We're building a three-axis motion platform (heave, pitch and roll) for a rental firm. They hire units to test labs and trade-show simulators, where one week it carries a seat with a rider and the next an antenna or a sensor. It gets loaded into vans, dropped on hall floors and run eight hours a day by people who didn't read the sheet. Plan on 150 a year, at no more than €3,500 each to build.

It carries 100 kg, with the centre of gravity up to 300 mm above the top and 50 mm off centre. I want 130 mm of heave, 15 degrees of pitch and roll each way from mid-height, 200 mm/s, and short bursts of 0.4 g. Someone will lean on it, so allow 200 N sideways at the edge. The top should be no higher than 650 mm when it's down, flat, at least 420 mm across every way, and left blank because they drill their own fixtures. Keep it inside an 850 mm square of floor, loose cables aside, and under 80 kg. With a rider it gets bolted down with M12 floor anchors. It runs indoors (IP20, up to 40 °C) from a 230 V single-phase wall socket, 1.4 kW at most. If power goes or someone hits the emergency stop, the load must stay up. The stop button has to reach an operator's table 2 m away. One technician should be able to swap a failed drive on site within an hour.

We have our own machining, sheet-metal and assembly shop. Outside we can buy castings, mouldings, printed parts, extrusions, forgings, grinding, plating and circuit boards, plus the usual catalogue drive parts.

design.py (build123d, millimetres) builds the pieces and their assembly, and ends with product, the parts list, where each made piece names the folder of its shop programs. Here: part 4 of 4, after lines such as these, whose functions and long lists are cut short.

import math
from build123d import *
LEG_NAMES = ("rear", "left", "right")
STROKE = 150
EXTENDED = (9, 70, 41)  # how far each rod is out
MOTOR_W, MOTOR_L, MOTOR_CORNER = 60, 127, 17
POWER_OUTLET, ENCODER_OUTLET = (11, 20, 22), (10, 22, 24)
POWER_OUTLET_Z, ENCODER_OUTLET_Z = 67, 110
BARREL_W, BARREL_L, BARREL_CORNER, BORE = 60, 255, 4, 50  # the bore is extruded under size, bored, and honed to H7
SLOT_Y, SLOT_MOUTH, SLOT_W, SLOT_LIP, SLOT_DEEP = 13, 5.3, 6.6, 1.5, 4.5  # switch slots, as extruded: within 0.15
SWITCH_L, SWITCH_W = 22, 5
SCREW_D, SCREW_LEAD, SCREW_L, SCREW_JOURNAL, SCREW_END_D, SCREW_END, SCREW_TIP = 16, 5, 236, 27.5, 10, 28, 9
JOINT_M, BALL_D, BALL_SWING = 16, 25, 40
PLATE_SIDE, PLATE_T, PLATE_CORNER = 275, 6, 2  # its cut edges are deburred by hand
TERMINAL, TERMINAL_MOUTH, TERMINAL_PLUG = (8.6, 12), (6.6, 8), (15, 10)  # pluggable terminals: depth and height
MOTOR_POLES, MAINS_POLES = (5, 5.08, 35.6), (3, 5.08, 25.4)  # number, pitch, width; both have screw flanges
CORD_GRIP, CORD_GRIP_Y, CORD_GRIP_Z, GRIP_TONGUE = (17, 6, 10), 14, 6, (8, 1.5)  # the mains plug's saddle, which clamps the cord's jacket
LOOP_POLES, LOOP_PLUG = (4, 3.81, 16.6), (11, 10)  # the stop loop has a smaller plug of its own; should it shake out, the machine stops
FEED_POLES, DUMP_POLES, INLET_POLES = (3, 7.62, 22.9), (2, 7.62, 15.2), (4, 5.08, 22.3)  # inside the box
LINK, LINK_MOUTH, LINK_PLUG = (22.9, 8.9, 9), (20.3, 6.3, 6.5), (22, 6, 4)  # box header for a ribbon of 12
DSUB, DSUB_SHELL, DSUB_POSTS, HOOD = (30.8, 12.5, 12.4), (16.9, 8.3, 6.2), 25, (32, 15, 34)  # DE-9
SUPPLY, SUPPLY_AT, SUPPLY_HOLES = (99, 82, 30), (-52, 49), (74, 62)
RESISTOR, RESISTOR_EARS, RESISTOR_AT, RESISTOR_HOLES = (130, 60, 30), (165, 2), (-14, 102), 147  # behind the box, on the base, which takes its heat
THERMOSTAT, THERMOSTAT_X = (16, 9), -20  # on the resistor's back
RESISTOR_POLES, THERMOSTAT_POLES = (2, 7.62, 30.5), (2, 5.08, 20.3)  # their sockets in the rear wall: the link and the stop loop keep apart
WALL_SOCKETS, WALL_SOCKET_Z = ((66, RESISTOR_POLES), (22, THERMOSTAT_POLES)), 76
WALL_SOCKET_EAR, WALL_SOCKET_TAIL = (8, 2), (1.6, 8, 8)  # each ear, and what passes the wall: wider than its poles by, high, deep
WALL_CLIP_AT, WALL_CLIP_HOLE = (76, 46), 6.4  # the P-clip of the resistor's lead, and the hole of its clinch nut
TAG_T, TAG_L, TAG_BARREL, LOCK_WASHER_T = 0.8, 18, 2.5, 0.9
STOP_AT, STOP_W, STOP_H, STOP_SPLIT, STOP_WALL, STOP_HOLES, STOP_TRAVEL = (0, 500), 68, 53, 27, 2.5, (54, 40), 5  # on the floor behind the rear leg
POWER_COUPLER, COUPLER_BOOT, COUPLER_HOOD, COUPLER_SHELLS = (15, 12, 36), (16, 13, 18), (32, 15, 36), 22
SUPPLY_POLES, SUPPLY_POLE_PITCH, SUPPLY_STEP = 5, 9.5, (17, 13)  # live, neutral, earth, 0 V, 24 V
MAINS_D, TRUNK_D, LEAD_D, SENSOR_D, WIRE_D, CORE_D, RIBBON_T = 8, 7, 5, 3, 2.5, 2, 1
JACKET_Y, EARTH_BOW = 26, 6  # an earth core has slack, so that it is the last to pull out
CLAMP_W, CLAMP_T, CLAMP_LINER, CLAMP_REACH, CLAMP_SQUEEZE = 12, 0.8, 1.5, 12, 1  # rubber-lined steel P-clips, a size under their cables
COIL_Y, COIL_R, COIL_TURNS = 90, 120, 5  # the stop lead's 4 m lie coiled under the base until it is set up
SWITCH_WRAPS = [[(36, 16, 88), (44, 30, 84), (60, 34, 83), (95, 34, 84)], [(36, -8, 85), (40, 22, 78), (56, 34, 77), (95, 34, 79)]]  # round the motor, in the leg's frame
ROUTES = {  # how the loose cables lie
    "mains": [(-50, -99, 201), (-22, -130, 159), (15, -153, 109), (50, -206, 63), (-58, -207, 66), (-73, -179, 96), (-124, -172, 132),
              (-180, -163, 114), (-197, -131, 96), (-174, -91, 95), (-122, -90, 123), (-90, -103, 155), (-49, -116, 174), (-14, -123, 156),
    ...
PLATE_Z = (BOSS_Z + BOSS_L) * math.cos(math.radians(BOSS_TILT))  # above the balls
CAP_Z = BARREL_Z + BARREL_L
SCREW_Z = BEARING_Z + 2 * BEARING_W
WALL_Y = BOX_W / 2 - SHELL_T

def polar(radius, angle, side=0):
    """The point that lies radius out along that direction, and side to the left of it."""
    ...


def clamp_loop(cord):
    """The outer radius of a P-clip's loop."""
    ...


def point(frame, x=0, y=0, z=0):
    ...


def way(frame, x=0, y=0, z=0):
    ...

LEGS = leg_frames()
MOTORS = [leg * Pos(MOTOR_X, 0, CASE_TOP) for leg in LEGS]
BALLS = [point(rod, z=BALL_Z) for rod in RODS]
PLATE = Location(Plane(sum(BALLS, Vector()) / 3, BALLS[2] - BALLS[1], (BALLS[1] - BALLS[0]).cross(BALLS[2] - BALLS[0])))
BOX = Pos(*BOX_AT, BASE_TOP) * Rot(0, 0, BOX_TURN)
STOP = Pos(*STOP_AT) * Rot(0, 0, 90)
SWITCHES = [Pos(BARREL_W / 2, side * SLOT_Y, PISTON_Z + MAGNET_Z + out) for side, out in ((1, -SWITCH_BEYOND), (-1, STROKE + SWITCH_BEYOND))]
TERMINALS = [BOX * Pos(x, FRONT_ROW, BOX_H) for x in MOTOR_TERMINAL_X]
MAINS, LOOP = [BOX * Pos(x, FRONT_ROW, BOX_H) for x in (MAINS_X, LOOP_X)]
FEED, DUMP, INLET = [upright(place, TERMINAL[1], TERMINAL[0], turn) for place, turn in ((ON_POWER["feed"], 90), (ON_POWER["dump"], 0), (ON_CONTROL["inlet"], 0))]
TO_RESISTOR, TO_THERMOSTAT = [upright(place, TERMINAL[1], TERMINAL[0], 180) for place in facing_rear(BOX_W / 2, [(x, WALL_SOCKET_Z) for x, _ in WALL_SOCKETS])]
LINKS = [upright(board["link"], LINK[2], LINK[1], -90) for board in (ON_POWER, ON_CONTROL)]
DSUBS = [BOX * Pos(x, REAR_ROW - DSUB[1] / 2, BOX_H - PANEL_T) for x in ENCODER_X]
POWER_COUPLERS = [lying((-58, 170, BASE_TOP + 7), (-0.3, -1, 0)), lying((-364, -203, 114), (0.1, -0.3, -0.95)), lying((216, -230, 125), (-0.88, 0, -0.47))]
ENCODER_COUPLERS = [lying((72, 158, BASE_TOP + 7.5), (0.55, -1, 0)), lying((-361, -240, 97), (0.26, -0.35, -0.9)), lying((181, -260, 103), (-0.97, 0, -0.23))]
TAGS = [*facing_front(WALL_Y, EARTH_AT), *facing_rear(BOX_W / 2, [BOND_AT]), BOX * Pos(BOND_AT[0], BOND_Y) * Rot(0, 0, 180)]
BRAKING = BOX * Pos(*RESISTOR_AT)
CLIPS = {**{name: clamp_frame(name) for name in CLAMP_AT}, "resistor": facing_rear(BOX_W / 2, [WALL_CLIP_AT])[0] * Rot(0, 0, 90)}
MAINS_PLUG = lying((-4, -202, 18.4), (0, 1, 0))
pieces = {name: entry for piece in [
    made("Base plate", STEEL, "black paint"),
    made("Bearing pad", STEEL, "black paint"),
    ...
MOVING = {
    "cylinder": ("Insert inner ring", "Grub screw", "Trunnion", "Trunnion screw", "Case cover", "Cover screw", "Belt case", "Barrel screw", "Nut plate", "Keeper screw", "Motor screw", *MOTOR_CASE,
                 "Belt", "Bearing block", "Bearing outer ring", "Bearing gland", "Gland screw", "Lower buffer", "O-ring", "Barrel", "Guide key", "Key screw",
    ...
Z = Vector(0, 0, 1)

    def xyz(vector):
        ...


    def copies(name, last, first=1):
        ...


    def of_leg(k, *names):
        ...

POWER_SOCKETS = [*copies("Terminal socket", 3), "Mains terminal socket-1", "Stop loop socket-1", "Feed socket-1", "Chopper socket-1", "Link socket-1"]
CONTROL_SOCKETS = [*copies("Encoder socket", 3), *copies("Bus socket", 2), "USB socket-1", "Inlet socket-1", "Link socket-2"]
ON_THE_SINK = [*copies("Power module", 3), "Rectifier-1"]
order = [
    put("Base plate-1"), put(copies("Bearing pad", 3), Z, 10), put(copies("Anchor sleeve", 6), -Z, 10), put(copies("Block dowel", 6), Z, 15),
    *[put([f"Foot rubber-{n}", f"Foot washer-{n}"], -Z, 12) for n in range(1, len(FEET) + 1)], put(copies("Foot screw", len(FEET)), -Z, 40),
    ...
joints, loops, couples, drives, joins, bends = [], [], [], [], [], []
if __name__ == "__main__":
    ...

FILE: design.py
    for k, (name, leg, out) in enumerate(zip(LEG_NAMES, LEGS, EXTENDED)):
        n, axis, cylinder = k + 1, xyz(way(leg, z=1)), f"{name} cylinder"
        joints += [
            {"name": f"{name} foot", "type": "hinge", "on": "base", "moves": cylinder, "at": xyz(leg.position), "axis": xyz(way(leg, y=1)), "range": [-10, 10]},
            {"name": f"{name} leg", "type": "slide", "on": cylinder, "moves": f"{name} rod", "at": xyz(point(leg, z=CAP_Z)), "axis": axis, "range": [-out, STROKE - out]},
            {"name": f"{name} screw", "type": "hinge", "on": cylinder, "moves": f"{name} screw", "at": xyz(point(leg, z=SCREW_Z)), "axis": axis},
            {"name": f"{name} motor", "type": "hinge", "on": cylinder, "moves": f"{name} rotor", "at": xyz(MOTORS[k].position), "axis": axis},
        ]
        couples += [
            {"follows": f"{name} screw", "drive": f"{name} leg", "ratio": -360 / SCREW_LEAD, "between": [f"Ball screw-{n}", f"Ball nut-{n}"], "unit": True},
            {"follows": f"{name} motor", "drive": f"{name} screw", "between": [f"Motor pulley-{n}", f"Screw pulley-{n}"], "belt": f"Belt-{n}"},
        ]
        # 1.27 N m rated and 3.8 N m peak at 3000 rpm, through the belt and a lead of 5, at 85%
        drives += [{"joint": f"{name} leg", "by": [f"Motor stator-{n}", f"Motor rotor-{n}"], "rated": 1350, "peak": 4000, "speed": 250, "brake": True}]
        joins += [[f"{a}-{n}", f"{b}-{n}", "press"] for a, b in (("Rod bush", "Front cap"), ("Upper buffer", "Front cap"), ("Lower buffer", "Bearing gland"), ("Key shoe", "Piston"))]
        joins += [[c, "Base plate-1", "weld"] for c in of_leg(k, "Bearing pad", "Anchor sleeve")] + [[f"Plate boss-{n}", "Top plate-1", "weld"]]
        joins += [[c, f"{seat}-{n}", "press"] for pin, seat in (("Block dowel", "Bearing pad"), ("Boss pin", "Plate boss")) for c in of_leg(k, pin)]
        joins += [[f"Encoder plug-{n}", f"Encoder socket-{n}", "press"]]  # it is pushed on, and its two thumb screws hold it
        joins += [[c, f"Barrel-{n}", "clamp"] for c in of_leg(k, "Limit switch")]
        bends += [[f"Boot-{n}", f"Ball stud-{n}"]]
    joints += [
        {"name": "left ball", "type": "ball", "on": "left rod", "moves": "plate", "at": xyz(BALLS[1]), "axis": xyz(way(LEGS[1], z=1)),
         "range": {"tilt": [-BALL_SWING - 7, BALL_SWING - 9], "lean": [6 - BALL_SWING, BALL_SWING + 3]}},
        {"name": "stop", "type": "slide", "on": "base", "moves": "stop button", "at": xyz(point(STOP, z=STOP_H)), "axis": [0, 0, -1], "range": [0, STOP_TRAVEL],
         "holds_by": ["Stop button-1", "Stop lid-1"]},
    ]
    loops += [{"between": [f"{LEG_NAMES[k]} rod", "plate"], "type": "ball", "at": xyz(BALLS[k]), "axis": xyz(way(LEGS[k], z=1))} for k in (0, 2)]
    joins += [[c, "Box shell-1", "press"] for c in (*copies("Clinch nut", 10), "Clip nut-1", *copies("Clinch standoff", 6), *copies("Earth stud", 3))]
    joins += [[c, "Power board-1", "solder"] for c in POWER_SOCKETS + ON_THE_SINK] + [[c, "Control board-1", "solder"] for c in CONTROL_SOCKETS]
    joins += [[c, "Base plate-1", "rests"] for c in of_leg(0, "Coupler hood")]
    # The plugs are pushed in; where they have flanges, two screws then hold them
    joins += [[f"{name} plug-{n}", f"{name} socket-{n}", "press"]
              for name, count in (("Terminal", 3), ("Mains terminal", 1), ("Stop loop", 1), ("Wall", 1), ("Thermostat", 1), ("Feed", 1), ("Chopper", 1), ("Inlet", 1), ("Link", 2))
              for n in range(1, count + 1)]

    def cable(d, finish, *stations):
        """Stations are (body, point, direction); where the direction is None, the cable bends evenly through its neighbours."""
        spots, through = [Vector(p) for _, p, _ in stations], []
        for n, (body, _, along) in enumerate(stations):
            if along is None:
                before, after = spots[n] - spots[n - 1], spots[n + 1] - spots[n]
                along = before * (after.length / before.length) + after * (before.length / after.length)
            through.append([body, xyz(spots[n]), xyz(Vector(along).normalized())])
        return {"d": d, "finish": finish, "through": through}

    def end(frame, spot, along, body="base"):
        return body, point(frame, *spot), way(frame, *along)

    def via(spots, frame=Location(), body="base"):
        return [(body, point(frame, *spot), None) for spot in spots]

    def gripped(name, d):
        return [end(CLIPS[name], (side * CLAMP_W / 2, 0, clamp_loop(d)), (1, 0, 0)) for side in (-1, 1)]

    def clamped(name, d, spots, after):
        """A route that passes its P-clip after so many points."""
        return [*via(spots[:after]), *gripped(name, d), *via(spots[after:])]

    def pole(plug, poles, n, along=(0, -1, 0)):
        """Where a wire enters a plug."""
        return end(plug, ((n - (poles[0] - 1) / 2) * poles[1], 3, TERMINAL_PLUG[1] / 2), along)

    def cores(plug, poles, colours, mouth=(0, -JACKET_Y, TERMINAL_PLUG[1] / 2), spread=CORE_D):
        """The wires that fan out from the mouth of a cable's jacket to the poles of its plug."""
        wires = []
        for k, (n, colour) in enumerate(colours.items()):
            x, z = polar(spread, 180 + 360 * k / len(colours))
            first, last = pole(plug, poles, n), end(plug, Vector(mouth) + (x, 0, z), (0, -1, 0))
            bow = via([(first[1] + last[1]) / 2 + EARTH_BOW * (mouth[1] / JACKET_Y) ** 2 * Z]) if colour == EARTH else []
            wires += [cable(spread, f"{colour} plastic", first, *bow, last)]
        return wires

    def jacket(plug, mouth=(0, -JACKET_Y, TERMINAL_PLUG[1] / 2)):
        return end(plug, Vector(mouth) + (0, 2, 0), (0, -1, 0))

    FORWARD, BACKWARD, ALONG, AGAINST = (0, -1, 0), (0, 1, 0), (0, 0, 1), (0, 0, -1)
    DARK, LIGHT, SILICONE, EARTH = "#3a3a3c rubber", "#e4e1d8 rubber", "#a5482f silicone", "#9bb52e"
    HOOD_END, BOOT_END = COUPLER_SHELLS / 2 + COUPLER_HOOD[2], POWER_COUPLER[2] / 2 + COUPLER_BOOT[2]
    IN_GRIP, PAST_GRIP = [(0, side * CORD_GRIP[1] / 2 - CORD_GRIP_Y, CORD_GRIP_Z) for side in (1, -1)]
    OVER_CLIP, UNDER_PLUG = (WALL_SOCKETS[0][0] - WALL_CLIP_AT[0], -17, clamp_loop(TRUNK_D) - TERMINAL[1]), (0, -8, TERMINAL_PLUG[1] / 2)

    # Supply rails
    #   230 V AC, 11 A rms at 1400 W (power factor 0.56): mains plug, cord 3 x 1.5 mm2, cord grip, mains terminal; a slow 12.5 A fuse in each core,
    #     varistor and line filter on the power board; three wires from its feed plug to the 24 V supply and the earth stud.
    #   325 V DC link, 4.5 A: a relay in each core, a third that precharges through a PTC, the rectifier on the heat sink, 1680 uF. It feeds the three power modules,
    #     and through chopper, 630 V wall socket and a sheathed, clipped lead the braking resistor (6.4 A at 385 V; about 50 W in steady heave with the full load).
    #     Plug, lead and resistor lie under the earthed guard; the thermostat has its own lead and socket.
    #   24 V, 2.2 A: the enclosed supply, two wires to the control board. Through the two stop relays it feeds the brakes, and by the ribbon the mains relays and the gate supply.
    #   15 V 0.6 A for the gates (isolated), 5 V 0.5 A for the encoders and 3.3 V 0.2 A for each processor are made on the boards.
    # For each leg
    #   Motor, 2.8 A rated and 8.4 A peak: its 20 A power module, whose shunt is read both ways, its 12 A terminal, 300/500 V motor cable 4 x 1 mm2, 600 V power coupler, motor lead.
    #     The motor processor sums that current squared over time, and stops a motor that is overloaded.
    #   Encoder, 5 V and RS-485: its transceiver on the control board, D-sub pins 1 to 4, encoder cable, encoder coupler, encoder lead.
    #   Brake, 24 V 0.3 A: its logic-level transistor on the control board (0.25 ohm, driven at 5 V by a buffer, as are those of the mains relays),
    #     with a 33 V clamp so that it closes in 20 ms, D-sub pins 5 and 9, the same cable and lead.
    #   Two limit switches, to ground: inputs on the control board, D-sub pins 6 to 8, the same cable; their leads join it at the coupler.
    #     A switch stays open as far as the pressed buffer, so a leg that is found there at power-up is first run away from that end, and then homed.
    # Stop button: on a four-core lead of 4 m, and screwed to the operator's desk or to the seat in use. Its two contacts, on the four poles of the stop loop plug,
    #   each hold one force-guided relay: one from 24 V, through the resistor's thermostat, the other to ground, so that a short between them drops both.
    #   Either relay takes both mains cores off the link and drops the brakes. The gate supply lasts 0.3 s longer: the drives stop the legs and hold them
    #   until the brakes have closed, and the chopper empties the link. If the two relays disagree, the controller does not start again.
    # Earth: from the mains terminal to the heat sink, to each motor terminal and to an inner stud; from the second inner stud to the supply; from the outer stud to the base.
    #   Floor and panel of the box, the resistor and both guards are bonded by their screws, whose seats are masked. There is no fan.
    #   The 0 V of the 24 V side is earthed (PELV): by a link at the supply, another beside the stop loop's socket, and a screw of the control board.
    COIL = [(x, COIL_Y + y, TRUNK_D / 2) for n in range(8 * COIL_TURNS) for x, y in [polar(COIL_R - n, 45 * n - 30)]]
    cables = [
        cable(MAINS_D, LIGHT, jacket(MAINS, IN_GRIP), end(MAINS, PAST_GRIP, FORWARD), *clamped("mains", MAINS_D, ROUTES["mains"], 4), end(MAINS_PLUG, (0, 0, 48), AGAINST)),
        cable(TRUNK_D, LIGHT, jacket(LOOP), *clamped("stop", TRUNK_D, ROUTES["stop"] + COIL + ROUTES["stop station"], 6),
              end(STOP, (-STOP_W / 2 - 16, 0, STOP_SPLIT / 2), (1, 0, 0))),
        *cores(MAINS, MAINS_POLES, dict(enumerate(("brown", "blue", EARTH))), IN_GRIP), *cores(LOOP, LOOP_POLES, dict(enumerate(("red", "black", "white", "grey")))),
    ]

    for k, name in enumerate(LEG_NAMES):
        cylinder, hand, power, encoder = f"{name} cylinder", (1, 1, -1)[k], POWER_COUPLERS[k], ENCODER_COUPLERS[k]
        outlets = [(MOTOR_W / 2 + size[0] / 2, hand * 5, z - size[2] / 2) for size, z in ((POWER_OUTLET, POWER_OUTLET_Z), (ENCODER_OUTLET, ENCODER_OUTLET_Z))]
        trunk = ROUTES[f"{name} encoder cable"]
        trunk = via(trunk[:3]) + via(trunk[3:7], body="right cylinder") + via(trunk[7:]) if k else via(trunk)  # the front two lie round the right barrel
        cables += [
            *cores(TERMINALS[k], MOTOR_POLES, {0: "red", 1: "white", 2: "black", 4: EARTH}),
            cable(TRUNK_D, DARK, jacket(TERMINALS[k]), *clamped(name, TRUNK_D, ROUTES[f"{name} motor cable"], (5, 13, 4)[k]), end(power, (0, 0, POWER_COUPLER[2] / 2), AGAINST)),
            cable(TRUNK_D, DARK, end(DSUBS[k], (0, 0, DSUB_SHELL[2] + HOOD[2]), (0.9, 0.4, 0.6) if k else (0, 0.5, 1)), *trunk, end(encoder, (0, 0, HOOD_END), AGAINST)),
            cable(LEAD_D, DARK, end(MOTORS[k], outlets[0], (0.5, hand * 0.3, -0.8), cylinder), *via(ROUTES[f"{name} motor lead"]), end(power, (0, 0, -BOOT_END), ALONG)),
            cable(LEAD_D, DARK, end(MOTORS[k], outlets[1], (0.4, hand * 0.5, -0.8), cylinder), *via(ROUTES[f"{name} encoder lead"]), end(encoder, (0, 0, -HOOD_END), ALONG)),
        ]
        for which, switch, wrap, x in zip(("lower", "upper"), SWITCHES, SWITCH_WRAPS, (-4.5, 4.5)):
            start, slot = switch.position + Vector(-SLOT_DEEP / 2, 0, -SWITCH_L / 2), Vector(BARREL_W / 2 - SLOT_DEEP / 2, switch.position.Y, wrap[0][2] + 15)
            cables += [cable(SENSOR_D, DARK, *[end(LEGS[k], spot, AGAINST, cylinder) for spot in (start, slot)], *via(wrap, LEGS[k], cylinder),
                             *via(ROUTES[f"{name} {which} switch"]), end(encoder, (x, 0, -HOOD_END), ALONG))]

    def on_supply(pole, along):
        x, z = SUPPLY_AT[0] + (SUPPLY[0] - SUPPLY_STEP[0]) / 2, SUPPLY_AT[1] + (pole - SUPPLY_POLES // 2) * SUPPLY_POLE_PITCH
        return end(BOX, (x, WALL_Y - SUPPLY[2] + SUPPLY_STEP[1] - 2.5, z), along)

    def on_tag(n, along=FORWARD):
        return end(TAGS[n], (0, TAG_L, TAG_BARREL), along)

    def on_wall_socket(socket, poles, n):
        return end(socket, ((n - 0.5) * poles[1], TERMINAL[0] / 2, -TERMINAL[1] - WALL_SOCKET_TAIL[2]), ALONG)

    def in_box(*spots):
        return via(spots, BOX)

    cables += [
        *[cable(WIRE_D, f"{colour} plastic", pole(FEED, FEED_POLES, 1 + n), *in_box((30, 4, 126 - 7 * n), (62 - 7 * n, 4, 100), (35, 5, 66 + 6 * n), (-4, 4, 44 + 9 * n)),
                on_supply(n, BACKWARD)) for n, colour in enumerate(("brown", "blue"))],
        cable(WIRE_D, f"{EARTH} plastic", pole(FEED, FEED_POLES, 0), *in_box((50, 4, 134), (104, 4, 118), (108, 12, 90), (75, 14, 89), (49, 33, 78)), on_tag(0)),
        cable(WIRE_D, f"{EARTH} plastic", on_supply(2, FORWARD), *in_box((-2, 18, 52), (12, 24, 62), (19, 39, 66)), on_tag(1)),
        cable(CORE_D, f"{EARTH} plastic", on_supply(3, FORWARD), *in_box((-14, 18, 62), (-17, 8, 54), (-14, 18, 45)), on_supply(2, BACKWARD)),
        cable(WIRE_D, f"{EARTH} plastic", on_tag(2, BACKWARD), on_tag(3)),
        *[cable(WIRE_D, f"{colour} plastic", on_supply(3 + n, FORWARD), *in_box((-4 - 2 * n, 14, 70 + 8 * n)), pole(INLET, INLET_POLES, 1 - n, BACKWARD))
          for n, colour in enumerate(("black", "red"))],
        *[cable(CORE_D, "yellow plastic", pole(INLET, INLET_POLES, 2 + n), on_wall_socket(TO_THERMOSTAT, THERMOSTAT_POLES, 1 - n)) for n in (0, 1)],
        *[cable(WIRE_D, "white plastic", pole(DUMP, DUMP_POLES, n), *in_box((82 + 4 * n, 9, 76 + 4 * n), (46 - 4 * n, 14, 70 + 3 * n), (50 - 3 * n, 18, 50 - 3 * n), (68 + 5 * n, 22, 58 - 3 * n)),
                on_wall_socket(TO_RESISTOR, RESISTOR_POLES, 1 - n)) for n in (0, 1)],
        *cores(TO_RESISTOR, RESISTOR_POLES, {0: "white", 1: "white"}, OVER_CLIP),
        cable(TRUNK_D, SILICONE, jacket(TO_RESISTOR, OVER_CLIP), gripped("resistor", TRUNK_D)[1], *[end(BOX, (WALL_CLIP_AT[0], y, RESISTOR[2] / 2), BACKWARD) for y in (82, 93)],
              end(BRAKING, (RESISTOR[0] / 2, 16, RESISTOR[2] / 2), (-1, 0, 0))),
        *cores(TO_THERMOSTAT, THERMOSTAT_POLES, {0: "yellow", 1: "yellow"}, UNDER_PLUG, 1.2),
        cable(LEAD_D, SILICONE, jacket(TO_THERMOSTAT, UNDER_PLUG), *in_box((12, 85, 41)),
              end(BRAKING, (THERMOSTAT_X + THERMOSTAT[0] / 2, 0, RESISTOR[2] + THERMOSTAT[1] - 3), (-1, 0, 0))),
        cable(RIBBON_T, "grey plastic", end(LINKS[0], (0, (LINK[1] - LINK_PLUG[1]) / 2, LINK_PLUG[2] / 2), FORWARD),
              *in_box((-113, 6, 40), (-113, 20, 16), (-113, 42, 28), (-113, 40, 80), (-111, 32, 110)), end(LINKS[1], (0, (LINK[1] - LINK_PLUG[1]) / 2, LINK_PLUG[2] / 2), BACKWARD)),
    ]

    def pose(*out):
        return {f"{name} leg": to - now for name, to, now in zip(LEG_NAMES, out, EXTENDED)}

    DECK = xyz(point(PLATE, z=PLATE_Z + PLATE_T))
    PAYLOAD = 100

    product = {
        "name": "3-DOF motion simulation platform",
        "yearly": 150,
        "pieces": pieces,
        "bodies": {"base": ["Base plate-1"],
                   **{f"{name} {body}": of_leg(k, *names) for k, name in enumerate(LEG_NAMES) for body, names in MOVING.items()},
                   "plate": ["Top plate-1", *copies("Plate boss", 3), *copies("Boss pin", 6), *copies("Jam nut", 3), *copies("Ball stud", 3)],
                   "stop button": ["Stop button-1"]},
        "joins": joins,
        "joints": joints,
        "loops": loops,
        "couples": couples,
        "drives": drives,
        "bends": bends,
        "tools": [{"on": "Top plate-1", "at": DECK, "payload_kg": PAYLOAD}],
        "carries": [{"on": ["Top plate-1"], "newtons": 10 * PAYLOAD}],
        "cables": cables,
        "order": order,
        # The controller keeps the plate within 18 degrees of level.
        "show": [{"move": pose(*out), "seconds": seconds} for out, seconds in (
            ((5, 5, 5), 0.6), ((145, 145, 145), 0.9),  # heave
            ((135, 40, 40), 0.8), ((15, 110, 110), 0.9),  # pitch
            ((75, 130, 20), 0.8), ((75, 20, 130), 0.9),  # roll
            (EXTENDED, 0.8))],
        "spec": {"grams": 69000, "volts": 230, "watts": 1400, "ip": 20,
                 "loads": [{"on": "Top plate-1", "newtons": 10 * PAYLOAD, "way": [0, 0, -1], "at": DECK}]},
    }
